**Background**

Installers of small network and audio racks feed several mains devices from one supply cord. They need a 19-inch, 1U socket strip with eight Schuko outlets that screws to the front posts. Many of the devices have angled plugs. One switch serves all outlets. It is seldom used, and an accidental knock must not turn the rack off.

**Goals**

- Eight CEE 7/3 outlets, each rated 16 A, with angled plugs usable side by side.
- One switch that breaks both poles and shows when the outlets are live.
- Protection against knocks on the switch, removable by hand with less than 30 N.
- After an overload, the user restores service without opening the strip.
- With the cord unplugged, the strip comes out to the front with a screwdriver.

**Constraints**

- Volume: 20,000 a year.
- Rack: IEC 60297, panel 482.6 mm wide, fixing centres 465.1 mm, M6 screws, 450 mm between posts, 44.45 mm of height.
- Depth: at most 60 mm behind the panel face, without the cord and its retention. Nothing but plugs stands more than 15 mm in front.
- Mass: at most 0.7 kg, since one hand holds the strip while the other drives the screws.
- Supply: detachable cord with an IEC 60320 C13 connector, entering at the back; 250 V, 10 A in all. The circuit upstream has a 16 A breaker.
- Loads: 100 N on a plug, inward or down, and 100 N on the supply cord, without damage.
- A plug comes out with 15 to 54 N. Each earth contact presses with at least 5 N and touches before the live pins.
- All exposed metal is earthed.
- Parts that hold live or earthed metal pass the 125 °C ball-pressure test of IEC 60884-1.
- Dry rooms, IP20.

# The design

**What the brief fixes**

The posts leave 450 mm, the height is 44.45 mm, and a CEE 7/3 well is 17.5 mm deep with 19 mm pins behind its floor. A pin tip therefore lies 36.5 mm behind the face. The rest of the depth must hold contacts, insulation and a back wall.

The worst load on the rack fixing is 100 N on the supply cord, 34.3 mm from the fixing line. That ear takes 100 × 430.8 / 465.1 = 93 N.

**1. One open aluminium channel**

The body is a channel 43.6 mm high and 44.4 mm deep, open at the front and 432 mm long, extruded in 6063-T6. The mouldings slide in from its ends.

- A height of 44.4 mm would leave 0.05 mm in the rack unit, less than an ordinary extrusion tolerance, so body and caps have the ears' 43.6 mm. The 0.8 mm comes out of lips, play and the mouldings' sides, since thinner body walls would drop further under a plug's load. The lips still overlap the mouldings by 0.7 mm.
- Its section of about 234 mm² gives 234 × 432 × 2.7 = 0.27 kg, and the strip comes to about 0.6 kg.
- A channel folded from 1 mm steel weighs 133 × 432 × 7.85 = 0.45 kg before lips or screw seats. That brings the strip to nearly 0.8 kg, so it loses.
- Walls are 1.3 mm at the front and 1.7 mm behind the screw ports and at the back.
- With 100 N at mid-length the moment is 100 × 465 / 4 = 11.6 N m. With I about 43,000 mm⁴ and 29 mm to the far fibre, the stress is about 8 MPa.

An open channel spreads under a sideways load. Each ledge inside therefore carries a small hook, and the mouldings' skirts sit behind it and tie the walls together.

**2. Outlets turned 45 degrees**

The turn settles three things.

- Cords of angled plugs leave diagonally, away from the next plug.
- All line pins lie 6.7 mm to one side of the centre line and all neutral pins 6.7 mm to the other, so two straight bars serve eight outlets.
- The windows for the earth arms reach 22.1 mm from a well's centre. Upright, they would break through the moulding's 20.3 mm half-height; lengthwise, they would pass the 21.25 mm half-pitch. On the diagonal they fall in the free corners between wells.

The pitch is 42.5 mm. At 50 mm, eight outlets take 400 of the 440 mm over the caps, and the 44 mm switch place no longer fits.

**3. Bars, not loose wires**

Wiring each outlet takes 24 drops. Three identical copper strips, 5 × 0.91 mm, replace them as line, neutral and earth. The narrowest section, at a wire hole, is 3.2 × 0.91 = 2.9 mm², or 3.4 A/mm² at 10 A.

- **Pin contacts:** tinned phosphor bronze, 0.46 mm thick, with two jaws 2 mm apart. The throat lies 13 mm below the well's floor, past the insulating sleeve of a flat Europlug's pin.
- **Earth clips:** phosphor bronze, 0.76 mm thick, with arms 28.5 mm apart that a plug spreads to 32 mm. They touch when the plug's face is about 5.3 mm in. The pins reach the jaws at 28.1 − 19 = 9.1 mm, so earth leads by about 3.8 mm.
- **Plug force:** estimated for a Schuko plug at 18.9 N a jaw and 12.8 N an earth arm. With friction of 0.3, withdrawal takes (4 × 18.9 + 2 × 12.8) × 0.3 = 30 N.

**4. Socket blocks of two, three and three, on one carrier**

The blocks carry the wells. One tub behind them carries the bars and puts 1.6 mm of plastic between live metal and the back wall.

A single eight-well block would have its two screw bosses 303.5 mm apart. A 0.2% difference in shrinkage shifts them 0.6 mm, and the joints have about 0.3 mm of play. In a triple block the bosses are 91 mm apart and shift 0.18 mm.

The blocks are PC-ABS V0 in a high-heat grade, for the ball-pressure test. The carrier is PC V0.

**5. Inlet beside the switch**

Switch and tabs reach 27 mm back; the inlet with its push-on terminals reaches 30 mm forward from the back face. In line they need 57 mm, and with the inlet's 2.5 mm flange outside, 59.5 of the 60 mm are gone before any wire or gap. So the inlet sits to the left of the switch. An 11 mm blank between cap and switch makes the room: without it, the two would overlap by 9.3 mm along the strip, and the switch's tabs would run 1.1 mm into the inlet.

Eight 16 A outlets behind a 16 A breaker can overload a 10 A inlet. The inlet therefore has a 10 A slow fuse in a drawer that opens from the back, and a wire bail, sheathed in plastic, that holds the cord's connector.

**6. A cover that clips on**

A hinged lid 38 mm wide would stand about that far out when open at a right angle, past the 15 mm limit. A clear polycarbonate cover stands 10 mm out and leaves 1.5 mm over the raised end of the rocker. Two 0.5 mm barbs with 45° faces let go to a straight pull, estimated at 20 N. The switch is a lit two-pole rocker with its lamp on the switched side.

**7. Ends and earth bond**

Each end has a moulded cap under a 1.52 mm steel ear. Two 3.5 mm screws pass through steel sleeves in the cap, so the clamp does not rest on plastic that creeps.

- The ear's bend sees 93 N × 11.8 mm / 16.8 mm³ = 65 MPa.
- The screws' toothed heads and self-tapped threads bond the ears to the body.
- The earth rail's far end runs to an M4 stud in the back wall. Its seat is spot-faced after anodising, so that a toothed washer bites bare metal.

**Making 20,000 a year**

- **Body:** extruded, sawn, anodised, then milled for the inlet window and stud. The screw ports are slit open, so the die has no closed hollow.
- **Caps, blanks, blocks, switch holder, carrier:** injection moulded with a straight pull; this asks for draft, and for windows under the earth arms. They are gated from behind, but the carrier from inside its tub, since the sides and the carrier's back have no room for a gate's scar.
- **Guard:** injection moulded with two slides for its catches.
- **Ears, contacts, clips:** progressive dies. The contacts' bend radius is two thicknesses.
- **Bars:** pierced and cut from strip, then tinned.
- **Bought:** switch, fused inlet with sheathed bail, screws, sleeves, rivets, stud set, terminals and wire.

**Assembly**

1. Rivet the clips to the earth rail, and the contacts to the two bars. Solder the leads to the bars while no plastic is near.
2. Lay the three rails in the carrier, lower the blocks over them, and drive six screws from the back.
3. Snap the switch into its holder, wire it, and test this insert on the bench.
4. Press the stud into the body, slide the insert in from the left, and fit the earth lug through the open front.
5. Draw the inlet's leads out through its window, plug them on, and snap the inlet in.
6. Add blanks, caps, sleeves, ears and end screws, then label and guard.
7. Test earth continuity, insulation, lamp and every outlet.

**Check against the brief**

- Eight outlets, two-pole lit switch, 10 A supply: met. The outlets' 16 A rating: to be tested by temperature rise.
- Knocks on the switch: to be tested; the cover keeps 1.5 mm from the rocker.
- Angled plugs side by side: to be tested with common plugs.
- Rack width: met for the 482.6 mm panel and 465.1 mm centres. Between the posts, to be tested: 448.8 mm over the end screws' heads leaves only 0.6 mm a side, and the slots let the strip sit further off centre than that. The end screws need lower heads, or a tolerance sum that shows the room.
- Height: met; body, caps and ears are 43.6 mm high, which leaves 44.45 − 43.6 = 0.85 mm for tolerance.
- Depth: met; 50.9 of 60 mm behind the face with the bail folded, 10 of 15 mm in front.
- Mass: met, about 0.6 kg against 0.7 kg.
- Restoring after overload: met, by the fuse drawer, with the cord pulled first.
- Removal to the front: met by layout, four M6 screws, provided that the end screws' heads clear the posts.
- 100 N on a plug: met inward for body and ears, with 8 MPa against a yield of about 170 MPa for 6063-T6, and at most 65 MPa against about 140 MPa for DC01; blocks, hooks, end screws and the downward load are to be tested. Under a downward load the lower wall may drop an estimated 0.8 mm, past the 0.43 mm free below a centred strip; the wall or its hooks must be stiffened unless a closer sum shows less.
- 100 N on the cord: to be tested, since it hangs on the inlet's snap catches. If they give, the inlet needs a screwed flange.
- Withdrawal force: to be tested, estimated at 30 N for a Schuko plug and 16 N for a Europlug. The Europlug's 4 mm pins set the throat: at 2.8 mm they would open each jaw by 0.6 mm, which gives about 4 × 8.1 × 0.3 = 10 N and misses the lower limit. At 2 mm they open it by 1 mm: 4 × 13.5 × 0.3 = 16 N. A Schuko plug opens it by 1.4 mm, and the jaws see 18.9 × 9 / 0.32 = 530 MPa, close to the yield of spring temper, so their lasting set is to be tested, and after it the Europlug's 16 N, which is only 1 N above the limit. Below 15 N, the jaws need a stronger alloy and a tighter throat.
- Earth force: to be tested with the plug centred, estimated at 12.8 N. An arm gives 11 N for 1.5 mm of spread. With the plug 1 mm off centre, arms 29 mm apart would keep only 11 × 0.5 / 1.5 = 3.7 N on one side and miss the 5 N; at 28.5 mm they keep 11 × 0.75 / 1.5 = 5.5 N. With 0.5 N to spare on an estimate, the force is to be tested off centre too, and the arms set closer if it falls short.
- Guard force: to be tested, estimated at 20 N.
- Earth first: met, by about 3.8 mm.
- Exposed metal earthed: met by layout for body and ears, and every strip is tested. The inlet's wire bail is held in plastic and has no bond, so a 0.4 mm plastic sheath covers it, ends included. That the sheath stays whole is to be tested with the 100 N on the cord.
- Ball-pressure test: to be tested on the chosen grades.
- IP20: to be tested with the standard finger.
- 20,000 a year: met by the chosen processes.

Three weak spots remain. The row has 1.2 mm of slack, which can show as a gap; a compressible pad at one cap must take it up. The guard is a loose part that can be mislaid, which leaves the switch bare; whether it needs a tether is to be asked of the buyer. A plug 1 mm off centre raises an earth arm to an estimated 430 MPa, so spring temper is essential.

design.py (build123d, millimetres) builds the pieces and their assembly, and ends with product, the parts list, where each made piece names the folder of its shop programs. Its other words: bodies: what moves as one, the first standing still; joins: how the copies of a body hold; joints: a tree, each at 0 in the pose drawn; after: joints that move first; holds_by: the pair that keeps a setting, or hand, or load; stops: copies that meet at the end of a range; followers: pushed along until they touch; cables: drawn only; order: each copy with the way it comes from, and how far; show: about six seconds of the product at work; stands: false if it is held, hung or bolted down; mounted: what a wall, door or bench holds; comes_out: pulls right out; limbs: a latch, tab or flap that bends as part of its piece; carries: the load of its use; yearly: how many are made in a year; spec: the ratings, loads, sizes and flows of such a product; tools: tool points with their payload.

FILE: design.py
"""19-inch 1U socket strip: eight CEE 7/3 outlets, a guarded lit switch and a fused C14 inlet at the back."""

from math import cos, radians, sin, tan

from build123d import *


# Ears: IEC 60297, 19 inch, 1U
PANEL, RACK_HOLES, RACK_PITCH = 482.6, 465.1, 15.875
EAR_T, EAR_BEND, EAR_H, EAR_CORNER, LEG_CORNER = 1.52, 1.5, 43.6, 4, 1
OUTER_SLOT, MIDDLE_SLOT = (12, 6.8), (11, 6.6)

# Body
HEIGHT, SIZE, BODY_L, BODY_WALL = EAR_H, 44.4, 432, 1.3  # SIZE is the depth
REAR_WALL = 1.7  # behind the ports and at the back
LIP_W, LIP_T = 2.2, 1.2
GROOVES, GROOVE_W, GROOVE_D = (10, 12.5, 35, 38, 41), 1.2, 0.4
PORT_AT, PORT_DEPTH = 18.2, 24
PORT_D, PORT_SLIT, PORT_W, PORT_H = 2.8, 1.6, 5.8, 4.1
HOOK_W, HOOK_H = 1.3, 1.8  # a rib on each ledge hooks the modules' skirts, which so tie the walls together
MID = HEIGHT / 2
PORTS = [(-PORT_AT, PORT_DEPTH), (PORT_AT, PORT_DEPTH)]
LEDGE = PORT_DEPTH - PORT_W / 2
INSIDE, BACK_INSIDE, BACK_WALL = HEIGHT - 2 * BODY_WALL, HEIGHT - 2 * REAR_WALL, SIZE - REAR_WALL

# Mouldings that slide in the body
DRAFT, ROUND_DRAFT, SHUT_OFF, WALL, PLATE, PLAY, SEAM = 0.5, 1, 3, 1.6, 2, 0.2, 0.1
FACE_H, MODULE_H = HEIGHT - 2 * (LIP_W + PLAY), INSIDE - 2 * PLAY  # gated from behind: the sides have no room for a scar
SHOULDER, SKIRT = LIP_T + PLAY, LEDGE - PLAY
SKIRT_WALL = 1.4
CHANNEL = MODULE_H - 2 * SKIRT_WALL
ROOT = 0.4  # radius at the roots of ribs and bosses
CAP_T, CAP_L, END_PLAY = 4, 15, 0.25
EAR_HOLE, SLEEVE_D, SLEEVE_BORE = 3.9, 5, 3.7  # steel sleeves carry the end screws' clamp past the plastic
SPIGOT_L, GUSSET, GUSSET_AT, BLOCK_SKIRT, BLOCK_HOOK = 2.5, 1.5, 17.1, 4.5, 11
WIDE_BLANK, NARROW_BLANK, HOLDER_L = 11, 4, 44
LABEL_W, LABEL_H, LABEL_T, LABEL_CORNER = 12.5, 37.5, 0.2, 1.5

# Outlets: CEE 7/3, for pins of 4 or 4.8 x 19
PITCH, OUTLETS, SKEW = 42.5, 8, 45
WELL_D, WELL_DEPTH, WELL_DRAFT, PIN_PITCH, PIN_HOLE = 38.5, 17.5, 0.75, 19, 5.5
GUIDE_GAP, GUIDE_SLOT, GUIDE_DEPTH, GUIDE_RAMP = 33.5, 5.4, 3, 1.5
RUN_OUT, WINDOW_AT, WINDOW = 11, 18, (8.2, 7)
PIN_AT = PIN_PITCH / 2 * cos(radians(SKEW))
CUP_BACK = WELL_DEPTH + WALL
CUP_WALL, COLLAR_D, COLLAR_END = 1, 8, 25.5
BOSS_AT, BOSS_D, BOSS_END, BOSS_LEAD, BOSS_HOLE = (3, 13.4), 5.2, 29.3, 0.6, 2.1
SEAT_D, SEAT_BORE, SEAT_H = 7, 4, 1.4  # room for a rivet's head under each earth clip

# Contacts; a run is a straight length and the turn that follows it
CLIP_T, CLIP_W, CLIP_BEND, FINGER_W, FINGER_TAPER, FINGER_TIP = 0.76, 6, 2.8, 3.5, 2.5, 1.5
CLIP_RUNS = [(16.05, 122), (6.9, -82), (5, 0)]  # CEE 7/3 earth contacts, 28.5 apart; their tips end in the well's wall
JAW_T, JAW_W, JAW_BEND = 0.46, 9, 0.92
JAW_RUNS = [(3.2, 113), (7.5, -58), (2.9, 0)]  # the throat is 2 wide and 13 below the well's floor
BAR_T, BAR_W, BAR_PLAY = 0.91, 5, 0.2
RIVET_D, RIVET_HOLE, RIVET_HEAD = 1.6, 1.7, (2.8, 0.96)
TAIL, WIRE_HOLE, WIRE_HOLE_IN = 2, 1.8, 3  # the bars stand out of the row at both ends
BAR_L = OUTLETS * PITCH + 2 * TAIL
EYE_AT = BAR_L / 2 - WIRE_HOLE_IN
CLIP_Z = CUP_BACK + SEAT_H
EARTH_Z = CLIP_Z + CLIP_T

# Carrier
RIB, END_GAP, JAW_SEAT = 1.4, 0.5, 1.2
CARRIER_L, CARRIER_H = BAR_L + 2 * (END_GAP + RIB), BACK_INSIDE - 0.6
CARRIER_FLOOR, CARRIER_RIM = BACK_WALL - PLAY - WALL, LEDGE + PORT_W + 2 * PLAY  # depths from the front
POST_AT, POST_W, POST_GAP, PILOT_W, PILOT_HOLE = 16.4, 4, 1, 7.4, 3.8
SADDLE_AT, SADDLE_H, SADDLE_FLARE = 14.5, 7, 1.6
TOWER_D, TOWER_BORE, TOWER_HOLE = 7.7, 5.4, 2.9
JAW_Z = CARRIER_FLOOR - JAW_SEAT
BAR_Z = JAW_Z - JAW_T - BAR_T

# Switch and guard
SWITCH_CUTOUT, BEZEL, SWITCH_DEPTH = (22, 28.5), (25, 31, 2), 18  # trade size of a two-pole rocker
ROCKER_W, ROCKER_R, ROCKER_TILT = 19, 13, 10
TAB_PITCH, TAB_ROW, TAB_L = 11, 10, 9
GUARD_W, GUARD_H, GUARD_D, GUARD_WALL, GUARD_CORNER = 38, 41, 10, 1.5, 2.5
GUARD_ROOM = (GUARD_W - 2 * GUARD_WALL, GUARD_H - 2 * GUARD_WALL)
ROOF = GUARD_WALL - GUARD_D
CATCH_W, CATCH_T, CATCH_TIP, BARB = 10, 1.4, 4.2, 0.5  # two clear catches click behind the holder's face
CATCH_AT = GUSSET_AT + BARB - CATCH_T / 2
FRAME_H, FRAME_WALL, FRAME_PLAY = 1.5, 1.2, 0.15  # a low frame on the holder locates the guard

# Inlet: IEC 60320 C14 over a drawer for a 5 x 20 fuse, in the back wall beside the switch
INLET_CUTOUT, INLET_CORNER, INLET_FLANGE = (27.5, 31.5), 5, (30.5, 34.5, 2.5)
RECESS, RECESS_AT, RECESS_DEPTH, INLET_DEPTH = (24.25, 16.3), -5.5, 18, 18.5
BLADE, BLADE_PITCH, EARTH_OFFSET, BLADE_L, INLET_TAB = (2, 4), 14, 4, 12, (0.8, 4.8, 8)
DRAWER, DRAWER_AT, FUSE_D, FUSE_L, FUSE_DEPTH = (23, 8, 16), 9, 5.2, 20, 12
BAIL_D, BAIL_L, BAIL_Z, BAIL_LUG = 2.4, 36, 4.5, (5, 2)  # the inlet's bail, 1.6 wire in a 0.4 sheath, swings behind the cord's C13 connector
FLAG, FLAG_GAP, FLAG_GRIP, BARREL_D, BARREL_AT = (4, 7, 11), 0.5, 0.08, 3.8, (8, -9)  # push-on receptacles on the inlet's leads
LINE_PIN, NEUTRAL_PIN = [(side * BLADE_PITCH / 2, RECESS_AT + EARTH_OFFSET / 2) for side in (1, -1)]
EARTH_PIN = (0, RECESS_AT - EARTH_OFFSET / 2)
INLET_TABS = {(BLADE_PITCH / 2, DRAWER_AT): 180, NEUTRAL_PIN: 0, EARTH_PIN: 0}  # the line's tab lies behind the fuse; each with its flag's turn
RECESS_FLOOR = INLET_FLANGE[2] - RECESS_DEPTH

# Earth stud, clinched flush in the back wall behind the right-hand blanks
STUD_X, STUD_DROP, STUD_D, STUD_L = 204, -4, 4, 10
SPOT_D, SPOT_DEPTH, WASHER_T, RING_T, LUG_L = 10, 0.2, 0.8, 0.8, 14

# Places along the strip
END = BODY_L / 2 + CAP_T
HOLDER_X = -END + CAP_L + WIDE_BLANK + HOLDER_L / 2
ROW_START = HOLDER_X + HOLDER_L / 2
ROW_END = ROW_START + OUTLETS * PITCH
ROW_X = (ROW_START + ROW_END) / 2
WELLS = [ROW_START + (i + 0.5) * PITCH for i in range(OUTLETS)]
DOUBLE_X, TRIPLE_XS = ROW_START + PITCH, (WELLS[3], WELLS[6])
INLET_X = -BODY_L / 2 + 4 + INLET_CUTOUT[0] / 2
FLANGE_L = PANEL / 2 - END
ON_FLOOR = (Align.CENTER, Align.CENTER, Align.MIN)
HANGING = (Align.CENTER, Align.CENTER, Align.MAX)
FROM_EDGE = (Align.CENTER, Align.MIN)


def drafted(sketch, start, end, angle=DRAFT):
    """The sketch extruded from z = start to z = end, narrowing by the draft."""
    solids = [Solid.extrude_taper(face if face.normal_at().Z > 0 else -face, (0, 0, abs(end - start)), angle) for face in sketch.faces()]
    return [Pos(Z=start) * (solid if end > start else solid.mirror(Plane.XY)) for solid in solids]


def bent_strip(runs, thickness, radius):
    """Side view of a strip that is bent alike to both sides, at one inside radius."""
    with BuildSketch() as side:
        with BuildLine():
            point, heading = Vector(0, thickness / 2), 0
            for length, turn in runs:
                straight = PolarLine(point, length, heading)
                if turn:
                    point = JernArc(straight @ 1, straight % 1, radius + thickness / 2, turn) @ 1
                    heading += turn
            mirror(about=Plane.YZ)
        trace(line_width=thickness)
    return side.sketch


def bosses(outlets):
    """Two screw bosses at opposite corners of a block, with y downward."""
    return [(side * ((outlets - 1) * PITCH / 2 + BOSS_AT[0]), -side * BOSS_AT[1]) for side in (-1, 1)]


SCREWS = [(middle + x, drop) for middle, outlets in ((DOUBLE_X, 2), *((x, 3) for x in TRIPLE_XS)) for x, drop in bosses(outlets)]


def channel_section():
    """The room behind the face of a module or cap, with drafted sides and gussets in its corners."""
    with BuildSketch() as channel:
        Polygon((0, PLATE), (GUSSET_AT, PLATE), (GUSSET_AT + GUSSET, PLATE + GUSSET), (CHANNEL / 2, SKIRT), (0, SKIRT), align=None)
        mirror(about=Plane.YZ)
    return channel.sketch


# Body, caps and ears: x across the strip, y the depth from the front, z along the strip.

def body_section():
    with BuildSketch() as section:
        Rectangle(HEIGHT, SIZE, align=FROM_EDGE)
        with Locations((0, LIP_T)):
            Rectangle(INSIDE, PORT_DEPTH - LIP_T, align=FROM_EDGE, mode=Mode.SUBTRACT)
            Rectangle(BACK_INSIDE, BACK_WALL - LIP_T, align=FROM_EDGE, mode=Mode.SUBTRACT)
        Rectangle(HEIGHT - 2 * LIP_W, 2 * LIP_T, mode=Mode.SUBTRACT)
        with Locations((0, PORT_DEPTH)), GridLocations(INSIDE - PORT_H, 0, 2, 1):
            Rectangle(PORT_H, PORT_W)
        with Locations((0, LEDGE - HOOK_H)), GridLocations(CHANNEL - 2 * PLAY - HOOK_W, 0, 2, 1):
            Rectangle(HOOK_W, HOOK_H, align=FROM_EDGE)
        fillet(section.vertices(), 0.4)
        with Locations((0, PORT_DEPTH)):
            Rectangle(2 * PORT_AT, PORT_SLIT, mode=Mode.SUBTRACT)
        with Locations(PORTS):
            Circle(PORT_D / 2, mode=Mode.SUBTRACT)
        with Locations([(0, y) for y in GROOVES]):
            with GridLocations(HEIGHT, 0, 2, 1):
                SlotOverall(GROOVE_W, 2 * GROOVE_D, rotation=90, mode=Mode.SUBTRACT)
    return section.sketch


def make_body():
    back = Plane((0, BACK_WALL, 0), x_dir=(0, 0, 1), z_dir=(0, 1, 0))
    with BuildPart() as body:
        extrude(body_section(), BODY_L / 2, both=True)
        with BuildSketch(back):
            with Locations((INLET_X, 0)):
                RectangleRounded(*INLET_CUTOUT, INLET_CORNER)
            with Locations((STUD_X, STUD_DROP)):
                Circle(STUD_D / 2)
        extrude(amount=REAR_WALL, mode=Mode.SUBTRACT)
        with BuildSketch(back):  # the earth stud's seat is spot-faced to bare metal after anodising
            with Locations((STUD_X, STUD_DROP)):
                Circle(SPOT_D / 2)
        extrude(amount=SPOT_DEPTH, mode=Mode.SUBTRACT)
    return body.part


def make_end_cap():
    with BuildPart() as cap:
        with BuildSketch():
            RectangleRounded(HEIGHT, SIZE, 0.5, align=FROM_EDGE)
        extrude(amount=CAP_T, taper=DRAFT)
        with BuildSketch():  # the tongue continues the row of modules
            Rectangle(FACE_H, PLATE, align=FROM_EDGE)
            with Locations((0, SHOULDER)):
                Rectangle(MODULE_H, SKIRT - SHOULDER, align=FROM_EDGE)
            add(channel_section(), mode=Mode.SUBTRACT)
        extrude(amount=CAP_L - END_PLAY, taper=DRAFT)
        with BuildSketch(Plane.XY.offset(CAP_T)):  # spigot along the back wall
            with Locations((0, BACK_WALL - PLAY - WALL)):
                Rectangle(CHANNEL, WALL, align=FROM_EDGE)
        extrude(amount=SPIGOT_L, taper=DRAFT)
        with BuildSketch(mode=Mode.PRIVATE) as hollow:
            with Locations((0, SIZE / 2 - 0.5)):
                RectangleRounded(CHANNEL - 1, CHANNEL + 0.3, 2)
            with Locations(PORTS):
                Circle(SLEEVE_D / 2 + WALL, mode=Mode.SUBTRACT)
        add(drafted(hollow.sketch, CAP_T, PLATE), mode=Mode.SUBTRACT)
        with BuildSketch(mode=Mode.PRIVATE) as bores:
            with Locations(PORTS):
                Circle((SLEEVE_D + PLAY) / 2)
        add(drafted(bores.sketch, CAP_T, 0), mode=Mode.SUBTRACT)
    return cap.part


def make_ear():
    with BuildPart() as ear:
        with BuildSketch(Plane.YZ) as side:
            Polygon((0, 0), (0, -FLANGE_L), (EAR_T, -FLANGE_L), (EAR_T, -EAR_T), (SIZE, -EAR_T), (SIZE, 0), align=None)
            fillet(side.vertices().sort_by_distance((EAR_T, -EAR_T))[0], EAR_BEND)
            fillet(side.vertices().sort_by_distance((0, 0))[0], EAR_BEND + EAR_T)
        extrude(amount=EAR_H / 2, both=True)
        fillet(ear.edges().filter_by(Axis.Y).group_by(Axis.Z)[0], EAR_CORNER)
        fillet(ear.edges().filter_by(Axis.Z).group_by(Axis.Y)[-1], LEG_CORNER)
        with BuildSketch(Plane.XZ):
            with Locations((0, END - RACK_HOLES / 2)):
                SlotOverall(*MIDDLE_SLOT, rotation=90)
                with GridLocations(2 * RACK_PITCH, 0, 2, 1):
                    SlotOverall(*OUTER_SLOT, rotation=90)
        extrude(amount=-EAR_T, mode=Mode.SUBTRACT)
        with Locations(PORTS):
            Hole(EAR_HOLE / 2)
    return ear.part


# Front modules lie on their faces: x along the strip, y downward, z the depth from the front.

def make_label():
    with BuildPart() as label:
        with BuildSketch():
            RectangleRounded(LABEL_W, LABEL_H, LABEL_CORNER)
        extrude(amount=LABEL_T)
    return label.part


def module(length, depth=SKIRT):
    """What all modules share: a face between the lips, and shoulders with skirts behind them."""
    with BuildPart() as shell:
        Box(length - SEAM, FACE_H, SHOULDER, align=ON_FLOOR)
        chamfer(shell.edges().filter_by(Axis.Y).group_by(Axis.Z)[0], 0.3)
        with BuildSketch(Plane.XY.offset(SHOULDER)):
            Rectangle(length - SEAM, MODULE_H)
        extrude(amount=depth - SHOULDER, taper=DRAFT)
        with BuildSketch(Plane.YZ):
            add(channel_section())
        extrude(amount=length, both=True, mode=Mode.SUBTRACT)
    return shell.part


def make_wide_blank():
    return module(WIDE_BLANK)


def make_narrow_blank():
    return module(NARROW_BLANK)


def well():
    """The room for a plug, with the pins along x: round, less two pairs of guide ribs with sloping tops."""
    with BuildPart() as room:
        with BuildSketch():
            Circle(WELL_D / 2)
        extrude(amount=WELL_DEPTH, taper=WELL_DRAFT)
        fillet(room.edges().group_by(Axis.Z)[-1], ROOT)
        with BuildPart(mode=Mode.SUBTRACT) as guides:
            with BuildSketch(mode=Mode.PRIVATE) as ribs:
                with GridLocations(GUIDE_GAP + 4, GUIDE_SLOT + 10, 2, 2):
                    Rectangle(4, 10)
            add(drafted(ribs.sketch, WELL_DEPTH, GUIDE_DEPTH))
            tops = guides.edges().filter_by(Axis.Y).group_by(Axis.Z)[0]
            chamfer(tops.filter_by_position(Axis.X, -GUIDE_GAP / 2 - 1, GUIDE_GAP / 2 + 1), GUIDE_RAMP)
    return room.part


def earth_windows(outlets):
    """Each earth arm rises through a window in the floor, which runs on as a slot up the well's wall."""
    with BuildSketch(mode=Mode.PRIVATE) as windows:
        with GridLocations(PITCH, 0, outlets, 1), PolarLocations(WINDOW_AT, 2, -SKEW):
            Rectangle(*WINDOW)
    return drafted(windows.sketch, CUP_BACK, PLATE, SHUT_OFF)


def make_block(outlets):
    wells = GridLocations(PITCH, 0, outlets, 1).locations
    with BuildPart() as block:
        add(module(outlets * PITCH, depth=BLOCK_SKIRT))
        with BuildSketch(Plane.XY.offset(SHOULDER)):  # cups, which bear on the body's hooks
            with Locations(wells):
                Circle(WELL_D / 2 + CUP_WALL)
        extrude(amount=CUP_BACK - SHOULDER, taper=WELL_DRAFT)
        with BuildSketch(Plane.XY.offset(SHOULDER)):  # a web ties them together
            Rectangle((outlets - 1) * PITCH, RIB)
        extrude(amount=WELL_DEPTH - SHOULDER, taper=DRAFT)
        with Locations(wells):
            add(module(BLOCK_HOOK))  # at each cup the skirts run on behind the body's hooks
            add(well(), rotation=(0, 0, SKEW), mode=Mode.SUBTRACT)
            Box(RUN_OUT, SIZE, SHOULDER, align=ON_FLOOR, mode=Mode.SUBTRACT)  # each well runs out at the lips

        back = Plane.XY.offset(CUP_BACK)
        with BuildSketch(back):  # collars keep the pins from the earth rail
            with Locations(wells), PolarLocations(PIN_PITCH / 2, 2, SKEW):
                Circle(COLLAR_D / 2)
        extrude(amount=COLLAR_END - CUP_BACK, taper=ROUND_DRAFT)
        with BuildSketch(back):  # seats of the earth clips
            with Locations(wells):
                Circle(SEAT_D / 2)
                Circle(SEAT_BORE / 2, mode=Mode.SUBTRACT)
        extrude(amount=SEAT_H)
        for size in ((RIB, POST_W), (POST_W, RIB)):  # crossed fins shut the bus bars in their saddles
            with BuildSketch(back):
                with Locations(wells), PolarLocations(0, 2), Locations((SADDLE_AT, PIN_AT)):
                    Rectangle(*size)
            extrude(amount=BAR_Z - BAR_PLAY - CUP_BACK, taper=DRAFT)
        with BuildSketch(back):  # screw bosses
            with Locations(bosses(outlets)):
                Circle(BOSS_D / 2)
        extrude(amount=BOSS_END - BOSS_LEAD - CUP_BACK, taper=DRAFT)
        extrude(block.faces(Select.LAST).filter_by(Plane.XY).group_by(Axis.Z)[-1], BOSS_LEAD, taper=30)
        floors = block.faces().filter_by(Plane.XY).filter_by_position(Axis.Z, CUP_BACK - 0.01, CUP_BACK + 0.01)
        fillet([edge for floor in floors for root in floor.inner_wires() for edge in root.edges()], ROOT)

        with BuildSketch(mode=Mode.PRIVATE) as pilots:
            with Locations(bosses(outlets)):
                Circle(BOSS_HOLE / 2)
        add(drafted(pilots.sketch, BOSS_END, CUP_BACK + PLAY), mode=Mode.SUBTRACT)
        with BuildSketch(mode=Mode.PRIVATE) as pins:
            with Locations(wells), PolarLocations(PIN_PITCH / 2, 2, SKEW):
                Circle(PIN_HOLE / 2 + (COLLAR_END - WELL_DEPTH) * tan(radians(ROUND_DRAFT)))
        add(drafted(pins.sketch, COLLAR_END, WELL_DEPTH, ROUND_DRAFT), mode=Mode.SUBTRACT)
        add(earth_windows(outlets), mode=Mode.SUBTRACT)
    return block.part


def make_double_block():
    return make_block(2)


def make_triple_block():
    return make_block(3)


def make_switch_holder():
    width, height = (size - 2 * FRAME_PLAY for size in GUARD_ROOM)
    inner, lead = GUSSET_AT - CATCH_T - PLAY, BARB + PLAY
    with BuildPart() as holder:
        add(module(HOLDER_L))
        with BuildSketch():
            Rectangle(*SWITCH_CUTOUT)
        extrude(amount=PLATE, mode=Mode.SUBTRACT)
        with BuildSketch(mode=Mode.PRIVATE) as frame:
            RectangleRounded(width, height, FRAME_WALL + ROOT)
            RectangleRounded(width - 2 * FRAME_WALL, height - 2 * FRAME_WALL, ROOT, mode=Mode.SUBTRACT)
        add(drafted(frame.sketch, 0, -FRAME_H))
        Box(CATCH_W + 2, SIZE, FRAME_H, align=HANGING, mode=Mode.SUBTRACT)
        with BuildSketch(Plane.YZ):  # slots for the guard's catches
            Polygon((inner, 0), (GUSSET_AT + lead, 0), (GUSSET_AT, lead), (GUSSET_AT, PLATE), (inner, PLATE), align=None)
            mirror(about=Plane.YZ)
        extrude(amount=CATCH_W / 2 + PLAY, both=True, mode=Mode.SUBTRACT)
    return holder.part


def guard_room():
    with BuildPart() as room:
        with BuildSketch(mode=Mode.PRIVATE) as inside:
            RectangleRounded(*GUARD_ROOM, GUARD_CORNER - GUARD_WALL)
        add(drafted(inside.sketch, 0, ROOF))
        fillet(room.edges().group_by(Axis.Z)[0], ROOT)
    return room.part

def make_guard():
    """A clip-on cover with a full rim. A catch hangs inside each long wall; its barb lies on the holder's gusset, and lets go to a pull."""
    inner, outer, lean = CATCH_AT - CATCH_T / 2, CATCH_AT + CATCH_T / 2, tan(radians(DRAFT))
    with BuildPart() as guard:
        with BuildSketch(mode=Mode.PRIVATE) as outside:
            RectangleRounded(GUARD_W, GUARD_H, GUARD_CORNER)
        add(drafted(outside.sketch, 0, -GUARD_D))
        fillet(guard.edges().group_by(Axis.Z)[0], 0.8)
        add(guard_room(), mode=Mode.SUBTRACT)
        with BuildSketch(Plane.YZ):
            Polygon((inner + lean * ROOF, ROOF), (outer - lean * ROOF, ROOF), (outer, 0), (GUSSET_AT, BARB), (GUSSET_AT, PLATE),
                    (outer, PLATE + BARB), (CATCH_AT, CATCH_TIP), (inner + lean * CATCH_TIP, CATCH_TIP), align=None)
            mirror(about=Plane.YZ)
        extrude(amount=CATCH_W / 2, both=True)
    return guard.part

# The carrier and the contacts stand on their backs: x along the strip, y upward, z toward the front.

def make_carrier():
    wells, towers = GridLocations(PITCH, 0, OUTLETS, 1).locations, [(x - ROW_X, -drop) for x, drop in SCREWS]
    rim, slot = CARRIER_FLOOR - CARRIER_RIM, BAR_W + 2 * BAR_PLAY
    with BuildPart() as carrier:
        Box(CARRIER_L, CARRIER_H, WALL, align=HANGING)
        with BuildSketch():  # end walls close the tub round the bars' tails
            with GridLocations(CARRIER_L - RIB, 0, 2, 1):
                Rectangle(RIB, CARRIER_H - RIB)
        extrude(amount=SADDLE_H, taper=DRAFT)
        with BuildSketch():  # saddles, whose flared slots lead the bus bars in
            with Locations(wells), PolarLocations(0, 2), Locations((-SADDLE_AT, 0)):
                Rectangle(RIB, (CARRIER_H - RIB) / 2, align=FROM_EDGE)
        extrude(amount=SADDLE_H, taper=DRAFT)
        with BuildSketch(Plane.YZ):
            with Locations((0, SADDLE_H)), GridLocations(2 * PIN_AT, 0, 2, 1):
                half, floor = slot / 2, JAW_SEAT + JAW_T - SADDLE_H
                Polygon((-half, floor), (half, floor), (half + SADDLE_FLARE, 0), (-half - SADDLE_FLARE, 0), align=None)
        extrude(amount=BAR_L / 2, both=True, mode=Mode.SUBTRACT)
        with BuildSketch():  # walls part line, neutral and body, and reach behind the body's ports
            with GridLocations(0, (CARRIER_H - RIB) / 2, 1, 3):
                Rectangle(CARRIER_L, RIB)
        extrude(amount=rim, taper=DRAFT)
        with BuildSketch():  # seats of the jaws
            with Locations(wells), PolarLocations(PIN_PITCH / 2, 2, 180 - SKEW, rotate=False):
                Rectangle(JAW_W - 2, RIB)
        extrude(amount=JAW_SEAT)

        for turn in (0, 90):
            with BuildSketch():  # crossed posts stop the earth arms
                with Locations(wells), PolarLocations(POST_AT, 2, SKEW, rotate=False):
                    Rectangle(POST_W, RIB, rotation=turn)
            extrude(amount=CARRIER_FLOOR - EARTH_Z - POST_GAP, taper=DRAFT)
            with BuildSketch():  # pilots carry the earth rail, and find it by its rivets' heads
                with Locations(wells):
                    Rectangle(PILOT_W, RIB + 0.2, rotation=turn)
            extrude(amount=CARRIER_FLOOR - EARTH_Z - BAR_T - BAR_PLAY, taper=DRAFT)
        with Locations(wells), Locations((0, 0, CARRIER_FLOOR - EARTH_Z - BAR_T - JAW_SEAT)):
            Cylinder(PILOT_HOLE / 2, JAW_SEAT, align=ON_FLOOR, mode=Mode.SUBTRACT)

        with BuildSketch():  # screw towers, which take the blocks' bosses as spigots
            with Locations(towers):
                Circle(TOWER_D / 2)
        extrude(amount=rim, taper=DRAFT)
        with BuildSketch(mode=Mode.PRIVATE) as bores:
            with Locations(towers):
                Circle(TOWER_BORE / 2)
        add(drafted(bores.sketch, rim, CARRIER_FLOOR - BOSS_END), mode=Mode.SUBTRACT)
        add(drafted(bores.sketch, -WALL, CARRIER_FLOOR - BOSS_END - WALL), mode=Mode.SUBTRACT)
        with Locations(towers):
            Hole(TOWER_HOLE / 2)
    return carrier.part


def make_socket_contact():
    """Two jaws for one pin. The bus bar runs through between them, and is riveted to the pad."""
    with BuildPart() as contact:
        with BuildSketch(Plane.XZ):
            add(bent_strip(JAW_RUNS, JAW_T, JAW_BEND))
        extrude(amount=JAW_W / 2, both=True)
        with BuildSketch():
            Rectangle(BAR_W, PIN_AT + BAR_W / 2, align=FROM_EDGE)
            with Locations((0, PIN_AT)):
                Circle(RIVET_HOLE / 2, mode=Mode.SUBTRACT)
        extrude(amount=JAW_T)
    return contact.part


def make_bus_bar():
    """One strip serves line, neutral and earth, either way round."""
    with BuildPart() as bar:
        with BuildSketch():
            Rectangle(BAR_L, BAR_W)
            with GridLocations(PITCH, 0, OUTLETS, 1):
                Circle(RIVET_HOLE / 2, mode=Mode.SUBTRACT)
            with GridLocations(2 * EYE_AT, 0, 2, 1):
                Circle(WIRE_HOLE / 2, mode=Mode.SUBTRACT)
        extrude(amount=BAR_T)
    return bar.part


def make_earth_clip():
    """Two arms that curl up through the well's floor, and narrow to fingers for the plug's grooves."""
    curl = CLIP_T + CLIP_BEND
    with BuildPart() as clip:
        with BuildSketch(Plane.XZ):
            add(bent_strip(CLIP_RUNS, CLIP_T, CLIP_BEND))
        extrude(amount=CLIP_W / 2, both=True)
        with BuildSketch(Plane.YZ):
            Polygon((CLIP_W / 2, curl), (CLIP_W / 2, EARTH_Z), (FINGER_W / 2, EARTH_Z), (FINGER_W / 2, curl + FINGER_TAPER), align=None)
            mirror(about=Plane.YZ)
        extrude(amount=WELL_D, both=True, mode=Mode.SUBTRACT)
        tips = clip.edges().filter_by(GeomType.LINE).filter_by(lambda edge: abs(edge.length - CLIP_T) < 0.01)
        fillet(tips.group_by(Axis.Z)[-1], FINGER_TIP)
        Hole(RIVET_HOLE / 2)
    return clip.part


# Bought parts

def make_switch_body():
    width, height = SWITCH_CUTOUT[0] - PLAY, SWITCH_CUTOUT[1] - PLAY
    with BuildPart() as switch:
        Box(*BEZEL, align=HANGING)
        chamfer(switch.edges().group_by(Axis.Z)[0], 0.6)
        Box(width, height, SWITCH_DEPTH, align=ON_FLOOR)
        with BuildSketch(Plane.YZ):  # panel catches
            Polygon((height / 2, PLATE), (height / 2 + 0.7, PLATE), (height / 2, 10), align=None)
            mirror(about=Plane.YZ)
        extrude(amount=5, both=True)
        with Locations((0, -TAB_ROW / 2, SWITCH_DEPTH)), GridLocations(TAB_PITCH, TAB_ROW, 2, 2):
            Box(6.3, 0.8, TAB_L, align=ON_FLOOR)
        with Locations((0, 0, 12.6 * sin(radians(ROCKER_TILT)) + 3 * cos(radians(ROCKER_TILT)))):
            Box(ROCKER_W + 0.4, 2 * ROCKER_R + 0.4, 10, align=HANGING, mode=Mode.SUBTRACT)
        Cylinder(1.1, width - 0.6, rotation=(0, 90, 0), mode=Mode.SUBTRACT)
    return switch.part


def make_lit_rocker():
    with BuildPart() as rocker:
        with BuildSketch(Plane.YZ):
            with BuildLine():
                ThreePointArc((-12, -5), (0, -3.2), (12, -5))
                RadiusArc((12, -5), (12.6, 3), -ROCKER_R)
                Line((12.6, 3), (-12.6, 3))
                RadiusArc((-12.6, 3), (-12, -5), -ROCKER_R)
            make_face()
        extrude(amount=ROCKER_W / 2, both=True)
        Cylinder(1, ROCKER_W + 2, rotation=(0, 90, 0))
    return rocker.part


def make_inlet():
    width, height = INLET_CUTOUT[0] - PLAY, INLET_CUTOUT[1] - PLAY
    with BuildPart() as inlet:
        with BuildSketch():
            RectangleRounded(*INLET_FLANGE[:2], 2)
        extrude(amount=INLET_FLANGE[2])
        with BuildSketch():
            RectangleRounded(width, height, INLET_CORNER)
        extrude(amount=-INLET_DEPTH)
        with BuildSketch(Plane.YZ):  # panel catches
            Polygon((height / 2, -REAR_WALL), (height / 2, -9), (height / 2 + 0.8, -REAR_WALL), align=None)
            mirror(about=Plane.YZ)
        extrude(amount=6, both=True)
        with GridLocations(0, INLET_FLANGE[1] - BAIL_LUG[1], 1, 2):  # lugs of the bail
            Box(*BAIL_LUG, BAIL_Z + 2, align=ON_FLOOR)
        with Locations((0, 0, BAIL_Z)):
            Cylinder(BAIL_D / 2 + 0.05, SIZE, rotation=(90, 0, 0), mode=Mode.SUBTRACT)
        with BuildSketch(Plane.XY.offset(RECESS_FLOOR)) as recess:
            with Locations((0, RECESS_AT)):
                Rectangle(*RECESS)
            chamfer(recess.vertices().group_by(Axis.Y)[0], 4.5)
            fillet(recess.vertices(), 2)
        extrude(amount=RECESS_DEPTH, mode=Mode.SUBTRACT)
        with Locations(LINE_PIN, NEUTRAL_PIN, EARTH_PIN):
            Box(*BLADE, 2 * INLET_DEPTH, mode=Mode.SUBTRACT)
        with Locations((0, DRAWER_AT, INLET_FLANGE[2])):
            Box(DRAWER[0] + PLAY, DRAWER[1] + PLAY, DRAWER[2], align=HANGING, mode=Mode.SUBTRACT)
    return inlet.part


def make_cord_bail():
    """Folded against the back wall; the crank in its bow takes the cord behind the connector."""
    tip, leg, crank = INLET_FLANGE[1] / 2 - BAIL_LUG[1], INLET_FLANGE[1] / 2 + 2, BAIL_D / 2 - BAIL_Z
    bow = [(BAIL_L, RECESS_AT + y, z) for y, z in ((-7, 0), (-3, crank), (3, crank), (7, 0))]
    with BuildPart() as bail:
        with BuildLine() as wire:
            FilletPolyline((0, -tip, 0), (0, -leg, 0), (BAIL_L, -leg, 0), *bow, (BAIL_L, leg, 0), (0, leg, 0), (0, tip, 0), radius=2)
        with BuildSketch(Plane.XZ.offset(tip)):
            Circle(BAIL_D / 2)
        sweep(path=wire.line)
    return bail.part


def inlet_blade(length):
    with BuildPart() as blade:
        with Locations((0, 0, -INLET_DEPTH)):
            Box(*BLADE, INLET_DEPTH + RECESS_FLOOR + length, align=ON_FLOOR)
        chamfer(blade.edges().group_by(Axis.Z)[-1], 0.5)
    return blade.part


def make_inlet_pin():
    return inlet_blade(BLADE_L)


def make_inlet_earth_pin():
    return inlet_blade(BLADE_L + 3)


def make_inlet_tab():
    with BuildPart() as tab:
        Box(*INLET_TAB, align=HANGING)
    return tab.part


def make_flag_receptacle():  # drawn as one with its insulating housing
    with BuildPart() as flag:
        Box(*FLAG, align=HANGING)
        with Locations((0, 0, BARREL_AT[1])):
            Cylinder(BARREL_D / 2, BARREL_AT[0], rotation=(-90, 0, 0), align=ON_FLOOR)
        Box(INLET_TAB[0] - FLAG_GRIP, *INLET_TAB[1:], align=HANGING, mode=Mode.SUBTRACT)
    return flag.part


def make_fuse_drawer():
    with BuildPart() as drawer:
        Box(*DRAWER, align=HANGING)
        with Locations((0, 0, -FUSE_DEPTH)):
            Cylinder(FUSE_D / 2, FUSE_L, rotation=(0, 90, 0), mode=Mode.SUBTRACT)
            Box(FUSE_L, FUSE_D - 0.6, DRAWER[2], align=HANGING, mode=Mode.SUBTRACT)
        with Locations((0, -DRAWER[1] / 2, 0)):  # notch for a screwdriver, under the cord's connector
            Box(6, 3, 4, mode=Mode.SUBTRACT)
    return drawer.part


def make_fuse():
    with BuildPart() as fuse:
        Cylinder(FUSE_D / 2 - 0.2, FUSE_L)
        with Locations((0, 0, FUSE_L / 2 - 2.5), (0, 0, 2.5 - FUSE_L / 2)):
            Cylinder(FUSE_D / 2, 5)
    return fuse.part


def pan_screw(d, length, head_d, head_h, point):
    with BuildPart() as screw:
        Cylinder(d / 2, length, align=HANGING)
        chamfer(screw.edges().sort_by(Axis.Z)[0], point)
        Cylinder(head_d / 2, head_h, align=ON_FLOOR)
        fillet(screw.edges().sort_by(Axis.Z)[-1], head_h / 2)
        with Locations((0, 0, head_h)), PolarLocations(0, 2, angular_range=180):
            Box(d, d / 4, head_h / 2, align=HANGING, mode=Mode.SUBTRACT)
    return screw.part


def make_end_screw():
    return pan_screw(3.5, 16, 6.6, 2.9, 1.2)


def make_sleeve():
    with BuildPart() as sleeve:
        Cylinder(SLEEVE_D / 2, CAP_T, align=ON_FLOOR)
        Hole(SLEEVE_BORE / 2)
    return sleeve.part


def make_carrier_screw():
    return pan_screw(2.5, 10, 4.8, 2.1, 0.9)


def make_earth_stud():
    with BuildPart() as stud:
        Cylinder(STUD_D / 2, STUD_L, align=ON_FLOOR)
        chamfer(stud.edges().sort_by(Axis.Z)[-1], 0.45)
    return stud.part


def make_earth_nut():
    with BuildPart() as nut:
        with BuildSketch():
            RegularPolygon(3.5, 6, major_radius=False)
            Circle(2, mode=Mode.SUBTRACT)
        extrude(amount=3.2)
    return nut.part


def make_toothed_washer():  # one bites the bare seat, one locks the nut
    with BuildPart() as washer:
        with BuildSketch():
            Circle(4)
            Circle(2.15, mode=Mode.SUBTRACT)
            with PolarLocations(4, 8):
                Rectangle(1.6, 1, mode=Mode.SUBTRACT)
        extrude(amount=WASHER_T)
    return washer.part


def make_earth_lug():
    with BuildPart() as lug:
        with BuildSketch():
            Circle(4)
            Rectangle(9, 3.4, align=(Align.MIN, Align.CENTER))
            Circle(2.15, mode=Mode.SUBTRACT)
        extrude(amount=RING_T)
        with Locations(Location((8, 0, 2), (0, 90, 0))):
            Cylinder(2, LUG_L - 8, align=ON_FLOOR)
    return lug.part


def rivet(grip):
    rim, head = RIVET_HEAD[0] / 2, RIVET_HEAD[1]
    with BuildPart() as set_rivet:
        with BuildSketch(Plane.XZ):
            with BuildLine():
                RadiusArc((0, head), (rim, 0), 1.55)
                Polyline((rim, 0), (RIVET_D / 2, 0), (RIVET_D / 2, -grip), (rim, -grip))
                RadiusArc((rim, -grip), (0, -grip - head), 1.55)
                Line((0, -grip - head), (0, head))
            make_face()
        revolve(axis=Axis.Z)
    return set_rivet.part


def make_rivet():
    return rivet(CLIP_T + BAR_T)


def make_contact_rivet():
    return rivet(JAW_T + BAR_T)


LEFT, RIGHT = Location((-END, 0, MID), (0, 90, 0)), Location((END, 0, MID), (0, -90, 0))


def face_down(x, depth=0, drop=0):
    return Location((x, depth, MID - drop), (-90, 0, 0))


def face_up(x, depth, drop=0):
    return Location((x, depth, MID - drop), (90, 0, 0))


if __name__ == "__main__":
    cap, ear, end_screw, sleeve, wide_blank = make_end_cap(), make_ear(), make_end_screw(), make_sleeve(), make_wide_blank()
    triple_block, carrier_screw, washer = make_triple_block(), make_carrier_screw(), make_toothed_washer()
    contact, bar, clip, clip_rivet, contact_rivet = make_socket_contact(), make_bus_bar(), make_earth_clip(), make_rivet(), make_contact_rivet()
    label_at = CAP_L - END_PLAY - PLAY - LABEL_W / 2
    seat = face_up(STUD_X, BACK_WALL + SPOT_DEPTH, STUD_DROP) * Rot(Z=-90)
    inlet, drawer = face_down(INLET_X, SIZE), face_down(INLET_X, SIZE + INLET_FLANGE[2], DRAWER_AT)
    assembly = Compound(children=[
        Location((0, 0, MID), (0, 90, 0)) * make_body(),  # Body-1
        *[end * cap for end in (LEFT, RIGHT)],  # End cap
        *[end * ear for end in (LEFT, RIGHT)],  # Ear
        *[end * Pos(port) * sleeve for end in (LEFT, RIGHT) for port in PORTS],  # Sleeve
        *[end * Location((x, y, -EAR_T), (180, 0, 0)) * end_screw for end in (LEFT, RIGHT) for x, y in PORTS],  # End screw
        face_up(label_at - END, label_at * tan(radians(DRAFT))) * Rot(Y=DRAFT) * make_label(),  # Label-1
        *[face_down(x) * wide_blank for x in (-END + CAP_L + WIDE_BLANK / 2, ROW_END + WIDE_BLANK / 2)],  # Wide blank
        face_down(END - CAP_L - NARROW_BLANK / 2) * make_narrow_blank(),  # Narrow blank-1
        face_down(HOLDER_X) * make_switch_holder(),  # Switch holder-1
        face_down(HOLDER_X) * make_guard(),  # Guard-1
        face_down(HOLDER_X) * make_switch_body(),  # Switch body-1
        face_down(HOLDER_X) * Rot(X=-ROCKER_TILT) * make_lit_rocker(),  # Lit rocker-1
        face_down(DOUBLE_X) * make_double_block(),  # Double block-1
        *[face_down(x) * triple_block for x in TRIPLE_XS],  # Triple block
        face_up(ROW_X, CARRIER_FLOOR) * make_carrier(),  # Carrier-1
        *[face_down(x, BOSS_END + WALL, drop) * carrier_screw for x, drop in SCREWS],  # Carrier screw
        *[face_up(x, JAW_Z) * Rot(Z=turn) * Pos(-PIN_AT, PIN_AT) * Rot(Z=-90) * contact for turn in (0, 180) for x in WELLS],  # Socket contact
        *[face_down(ROW_X, BAR_Z, drop) * bar for drop in (-PIN_AT, PIN_AT)],  # Bus bar
        *[face_up(x, BAR_Z, drop) * contact_rivet for drop in (-PIN_AT, PIN_AT) for x in WELLS],  # Contact rivet
        face_down(ROW_X, EARTH_Z) * bar,  # Earth rail-1
        *[face_up(x, EARTH_Z) * Rot(Z=SKEW) * clip for x in WELLS],  # Earth clip
        *[face_up(x, CLIP_Z) * clip_rivet for x in WELLS],  # Rivet
        inlet * make_inlet(),  # Inlet-1
        *[inlet * Pos(at) * make_inlet_pin() for at in (LINE_PIN, NEUTRAL_PIN)],  # Inlet pin
        inlet * Pos(EARTH_PIN) * make_inlet_earth_pin(),  # Inlet earth pin-1
        *[inlet * Pos(*at, -INLET_DEPTH) * make_inlet_tab() for at in INLET_TABS],  # Inlet tab
        *[inlet * Location((*at, -INLET_DEPTH - FLAG_GAP), turn) * make_flag_receptacle() for at, turn in INLET_TABS.items()],  # Flag receptacle
        inlet * Pos(Z=BAIL_Z) * make_cord_bail(),  # Cord bail-1
        drawer * make_fuse_drawer(),  # Fuse drawer-1
        drawer * Pos(Z=-FUSE_DEPTH) * Rot(Y=90) * make_fuse(),  # Fuse-1
        face_up(STUD_X, SIZE, STUD_DROP) * make_earth_stud(),  # Earth stud-1
        *[seat * Pos(Z=z) * washer for z in (0, WASHER_T + RING_T)],  # Toothed washer
        seat * Pos(Z=WASHER_T) * make_earth_lug(),  # Earth lug-1
        seat * Pos(Z=2 * WASHER_T + RING_T) * make_earth_nut(),  # Earth nut-1
    ])


def copies(name, count):
    return [f"{name}-{i + 1}" for i in range(count)]


def wire(colour, *points):
    return {"d": 2.8, "finish": f"{colour} plastic", "through": [["frame", list(at), list(way)] for at, way in points]}


def bay(x, depth, rise):
    """A point in the wiring room behind the switch."""
    return HOLDER_X + x, depth, MID + rise


def switch_tab(pole, rise):
    return bay(pole * TAB_PITCH / 2, SWITCH_DEPTH + TAB_L - 1, rise)


def eye(end, depth, rise):
    """The wire hole at one end of a bar."""
    return ROW_X + end * EYE_AT, depth, MID + rise


def moulded(folder, material="PC-ABS V0"):
    return {"folder": folder, "material": material, "finish": "#202022 plastic"}


EAST, WEST, BACK, FRONT, UP, DOWN = (1, 0, 0), (-1, 0, 0), (0, 1, 0), (0, -1, 0), (0, 0, 1), (0, 0, -1)
LINE_IN, NEUTRAL_IN, EARTH_IN = [(INLET_X + x, SIZE - INLET_DEPTH - FLAG_GAP + BARREL_AT[1], MID - y - BARREL_AT[0] * cos(radians(turn)))
                                 for (x, y), turn in INLET_TABS.items()]
LUG_END = (STUD_X, BACK_WALL + SPOT_DEPTH - WASHER_T - 2, MID - STUD_DROP - LUG_L)
SWITCH = "lit two-pole rocker switch 16 A 250 V, snap-in 28.5 x 22, with neon lamp"
INLET = "fused IEC 60320 C14 inlet 10 A 250 V, snap-in, 4.8 tabs, with plastic-sheathed cord-retaining bail, drawer and 5x20 fuse T10A H"
BLOCKS, FLAGS = ["Double block-1", *copies("Triple block", 2)], copies("Flag receptacle", 3)
CONTACTS, CONTACT_RIVETS = copies("Socket contact", 2 * OUTLETS), copies("Contact rivet", 2 * OUTLETS)
BARS = {"Bus bar-1": slice(OUTLETS), "Bus bar-2": slice(OUTLETS, None)}  # line, neutral

product = {
    "name": "19-inch 1U socket strip with eight Schuko outlets",
    "yearly": 20000,
    "pieces": {
        "Body": {"folder": "body", "material": "aluminium 6063-T6", "finish": "anodised aluminium"},
        "End cap": moulded("end_cap"),
        "Ear": {"folder": "ear", "material": "steel DC01", "finish": "zinc steel"},
        "Label": {"folder": "label", "material": "PET", "finish": "#cfd0d2 plastic"},
        "Wide blank": moulded("wide_blank"),
        "Narrow blank": moulded("narrow_blank"),
        "Switch holder": moulded("switch_holder"),
        "Guard": {"folder": "guard", "material": "PC V0", "finish": "clear"},
        "Double block": moulded("double_block"),  # all blocks in a high-heat grade, for the 125 C ball test of IEC 60884-1
        "Triple block": moulded("triple_block"),
        "Carrier": moulded("carrier", "PC V0"),  # it bears the live bars and contacts
        "Socket contact": {"folder": "socket_contact", "material": "phosphor bronze", "finish": "tin"},  # spring temper, as the earth clip
        "Bus bar": {"folder": "bus_bar", "material": "copper", "finish": "tin"},
        "Earth rail": {"folder": "bus_bar", "material": "copper", "finish": "tin"},
        "Earth clip": {"folder": "earth_clip", "material": "phosphor bronze", "finish": "nickel"},
        "Switch body": {"bought": SWITCH, "material": "PA6 V0", "finish": "black plastic", "grams": 11},
        "Lit rocker": {"bought": SWITCH, "material": "PC", "finish": "#d8182c plastic", "grams": 3},
        "Inlet": {"bought": INLET, "material": "PA6 V0", "finish": "black plastic", "grams": 9},

        "Inlet pin": {"bought": INLET, "material": "brass C260", "finish": "nickel", "grams": 1.2},
        "Inlet earth pin": {"bought": INLET, "material": "brass C260", "finish": "nickel", "grams": 1.4},
        "Inlet tab": {"bought": INLET, "material": "brass C260", "finish": "tin", "grams": 0.2},
        "Cord bail": {"bought": INLET, "material": "stainless spring steel 301", "finish": "black plastic", "grams": 2.2},  # drawn as one with its sheath
        "Fuse drawer": {"bought": INLET, "material": "PA6 V0", "finish": "black plastic", "grams": 2},
        "Fuse": {"bought": INLET, "material": "ceramic", "finish": "white plastic", "grams": 1},  # a renewable ceramic tube with brass caps
        "Flag receptacle": {"bought": "fully insulated flag receptacle 4.8 x 0.8, crimp, for 1.5 mm2", "material": "brass C260", "finish": "blue plastic", "grams": 1},
        "End screw": {"bought": "pan head tapping screw 3.5x16 with locking teeth under the head", "material": "steel", "finish": "zinc steel", "grams": 1.5,
                      "threads": [{"male": True, "d": 3.5, "pitch": -1.3, "from": [0, 0, 0], "to": [0, 0, -16]}]},  # the teeth bond the ear
        "Sleeve": {"bought": f"steel spacer sleeve {SLEEVE_BORE} x {SLEEVE_D} x {CAP_T}", "material": "steel", "finish": "zinc steel", "grams": 0.3},
        "Carrier screw": {"bought": "TAPPING 2.5x10"},
        "Rivet": {"bought": f"RIVET {RIVET_D}x{CLIP_T + BAR_T:g}", "material": "copper", "finish": "copper"},
        "Contact rivet": {"bought": f"RIVET {RIVET_D}x{JAW_T + BAR_T:g}", "material": "copper", "finish": "copper"},
        "Earth stud": {"bought": f"STUD M{STUD_D}x{STUD_L}"},

        "Earth nut": {"bought": "ISO4032 M4"},
        "Toothed washer": {"bought": "toothed lock washer DIN 6797 A 4.3", "material": "spring steel", "finish": "zinc steel", "grams": 0.2},
        "Earth lug": {"bought": "crimp ring terminal M4 for 1.5 mm2", "material": "copper", "finish": "tin", "grams": 0.7},
    },
    "bodies": {"frame": ["Body-1"], "guard": ["Guard-1"], "rocker": ["Lit rocker-1"], "drawer": ["Fuse drawer-1", "Fuse-1"], "bail": ["Cord bail-1"]},
    "joins": [
        ["Label-1", "End cap-1", "glue"], ["Inlet-1", "Body-1", "snap"], ["Switch body-1", "Switch holder-1", "snap"], ["Earth stud-1", "Body-1", "press"],
        *[[flag, tab, "press"] for flag, tab in zip(FLAGS, copies("Inlet tab", 3))],
    ],
    "joints": [
        {"name": "guard", "type": "slide", "on": "frame", "moves": "guard", "at": [HOLDER_X, 0, MID], "axis": FRONT,
         "range": [0, 30], "comes_out": True, "holds_by": ["Switch holder-1", "Guard-1"]},
        {"name": "switch", "type": "hinge", "on": "frame", "moves": "rocker", "at": [HOLDER_X, 0, MID], "axis": [1, 0, 0],
         "range": [0, 2 * ROCKER_TILT], "after": {"guard": 30}, "holds_by": ["Switch body-1", "Lit rocker-1"]},
        # the inlet's own catch holds the drawer, and its own clips put the fuse between the line pin and its tab
        {"name": "fuse drawer", "type": "slide", "on": "frame", "moves": "drawer", "at": [INLET_X, SIZE, MID - DRAWER_AT], "axis": BACK,
         "range": [0, DRAWER[2] + 2], "comes_out": True, "holds_by": ["Inlet-1", "Fuse drawer-1"]},
        {"name": "bail", "type": "hinge", "on": "frame", "moves": "bail", "at": [INLET_X, SIZE + BAIL_Z, MID], "axis": UP,
         "range": [0, 90], "holds_by": ["Inlet-1", "Cord bail-1"]},
    ],
    "stops": [
        {"joint": "guard", "at": 0, "between": ["Guard-1", "Switch holder-1"]},
        *[{"joint": "switch", "at": angle, "between": ["Lit rocker-1", "Switch body-1"]} for angle in (0, 2 * ROCKER_TILT)],
        {"joint": "fuse drawer", "at": 0, "between": ["Fuse drawer-1", "Inlet-1"]},
        {"joint": "bail", "at": 0, "between": ["Cord bail-1", "Body-1"]},
    ],
    "limbs": [
        {"name": name, "of": "Guard-1", "box": [[-CATCH_W, side * CATCH_AT - CATCH_T, ROOF + 0.1], [CATCH_W, side * CATCH_AT + CATCH_T, CATCH_TIP + 1]],
         "at": [HOLDER_X, ROOF, MID - side * CATCH_AT], "axis": [side, 0, 0], "range": [0, 3]}
        for name, side in (("upper catch", -1), ("lower catch", 1))
    ],
    "followers": [{"joint": name, "between": [name, "Switch holder-1"], "toward": -1} for name in ("upper catch", "lower catch")],
    "cables": [  # the inlet's three leads are long enough to be plugged on outside its window
        wire("brown", (LINE_IN, UP), (bay(-23, 10, 6), (-1, -0.7, 0.3)), (bay(-33, 8, 11), (0, -0.2, 1)), (bay(-25, 7, 15), EAST),
             (bay(-15, 15, 13), (0.2, 1, -0.2)), (bay(-11, 22, 12), (1, 0.8, -0.3)), (switch_tab(-1, TAB_ROW), (1, 0.6, -0.4))),
        wire("blue", (NEUTRAL_IN, DOWN), (bay(-31, 10, -9), (0.5, -1, 0)), (bay(-22, 7, -4), (1, 0, 0.5)), (bay(-14.5, 14, 4), (0.2, 1, 0.2)),
             (bay(-9, 21, 5), EAST), (bay(0, 22, 5), (1, 0.6, 0.2)), (switch_tab(1, TAB_ROW), (0.5, 0.5, 1))),
        wire("green", (EARTH_IN, DOWN), (bay(-26, 16, -10), DOWN), (bay(-19, 19, -15), (1, 0.5, 0)), (bay(-8, 22.5, -13), EAST), (bay(10, 24, -8), (1, 0.1, 0.4)),
             (bay(19, 25.5, -1), (1, 0, 0.5)), (eye(-1, EARTH_Z + BAR_T, 0), FRONT)),
        wire("brown", (switch_tab(-1, 0), BACK), (bay(2, 32, 2), (1, 0, 0.3)), (bay(17, 30.5, PIN_AT), EAST), (eye(-1, BAR_Z, PIN_AT), BACK)),
        wire("blue", (switch_tab(1, 0), (0.5, 1, -1)), (bay(17, 30.5, -PIN_AT), EAST), (eye(-1, BAR_Z, -PIN_AT), BACK)),
        wire("green", (eye(1, EARTH_Z + BAR_T, 0), BACK), ((ROW_END + 5, 25.5, MID - 3), (1, 0.1, -0.6)), ((STUD_X - 1, 31, MID - 14), (0.4, 1, -0.6)),
             ((STUD_X, 37, MID - 16), BACK), (LUG_END, UP)),
    ],
    "order": [  # the bars get their leads before they go into the carrier; sockets and switch are wired and tested on the bench, and slide in as one
        {"group": "earth", "steps": [
            {"put": ["Earth rail-1"]},
            {"put": copies("Earth clip", OUTLETS), "from": FRONT, "travel": 10},
            {"put": copies("Rivet", OUTLETS), "from": FRONT, "travel": 25}]},
        *[{"group": pole, "steps": [
            {"put": [bar]},
            {"put": CONTACTS[BARS[bar]], "from": way, "travel": BAR_L},
            {"put": CONTACT_RIVETS[BARS[bar]], "from": FRONT, "travel": 16}]} for pole, bar, way in zip(("line", "neutral"), BARS, (WEST, EAST))],
        {"group": "switch", "steps": [
            {"put": ["Switch holder-1"]},
            {"put": ["Switch body-1", "Lit rocker-1"], "from": FRONT, "travel": 40}]},
        {"group": "insert", "steps": [
            {"put": ["Carrier-1"]},
            *[{"put": [rail], "from": FRONT, "travel": 25} for rail in ("@line", "@neutral", "@earth")],
            *[{"put": [block], "from": FRONT, "travel": 45} for block in BLOCKS],
            {"put": copies("Carrier screw", len(SCREWS)), "from": BACK, "travel": 25},
            {"put": ["@switch"], "from": WEST, "travel": 20}]},
        {"group": "inlet", "steps": [
            {"put": ["Inlet-1", *copies("Inlet pin", 2), "Inlet earth pin-1", *copies("Inlet tab", 3), "Fuse drawer-1", "Fuse-1", "Cord bail-1"]},
            {"put": FLAGS, "from": FRONT, "travel": 10}]},
        {"put": ["Body-1"]},
        {"put": ["Earth stud-1"], "from": BACK, "travel": 15},
        {"put": ["@insert"], "from": WEST, "travel": BODY_L},
        *[{"put": [part], "from": FRONT, "travel": 50} for part in ("Toothed washer-1", "Earth lug-1", "Toothed washer-2", "Earth nut-1")],
        {"put": ["@inlet"], "from": BACK, "travel": 35},
        {"put": ["Wide blank-1"], "from": WEST, "travel": 30},
        {"put": ["Wide blank-2"], "from": EAST, "travel": 35},
        {"put": ["Narrow blank-1"], "from": EAST, "travel": 25},
        *[step for n, way in ((1, WEST), (2, EAST)) for step in (
            {"put": [f"End cap-{n}"], "from": way, "travel": 20},
            {"put": [f"Sleeve-{2 * n - 1}", f"Sleeve-{2 * n}"], "from": way, "travel": 10},
            {"put": [f"Ear-{n}"], "from": way, "travel": 10},
            {"put": [f"End screw-{2 * n - 1}", f"End screw-{2 * n}"], "from": way, "travel": 40})],
        {"put": ["Label-1"], "from": FRONT, "travel": 15},
        {"put": ["Guard-1"], "from": FRONT, "travel": 15},
    ],
    "show": [
        {"move": {"guard": 30}, "seconds": 1.5},
        {"move": {"switch": 2 * ROCKER_TILT}, "seconds": 0.7},
        {"move": {"switch": 0}, "seconds": 0.7},
        {"light": True, "seconds": 1.5},
        {"move": {"guard": 0}, "seconds": 1.5},
    ],
    "stands": False,
    "mounted": copies("Ear", 2),
    "carries": [  # a plug pushed in, a plug pulled out, a tug down on a cord, and one on the supply cord
        {"on": ["Triple block-1"], "newtons": 100, "way": BACK},
        {"on": ["Double block-1"], "newtons": 54, "way": FRONT},
        {"on": ["Triple block-2"], "newtons": 100, "way": DOWN},
        {"on": ["Inlet-1"], "newtons": 100, "way": BACK},
    ],
    "spec": {
        "size": [PANEL, None, HEIGHT], "grams": 600, "volts": 250, "watts": 2500, "ip": 20,  # watts passed on; it loses about 4 itself
        "mates": [["Ear-1", "rack 19 1U"], ["Inlet-1", "C14"]],
        "swap": {"pull": FRONT, "grip": "Ear-1", "tools": True},
        "amps": {bar: 10 for bar in (*BARS, "Earth rail-1")},  # the earth rail carries current only in a fault
        "live": {part: 250 for part in (*BARS, *CONTACTS, *copies("Inlet tab", 2))},  # the switch's tabs too, and the inlet's pins under a cord
    },
}
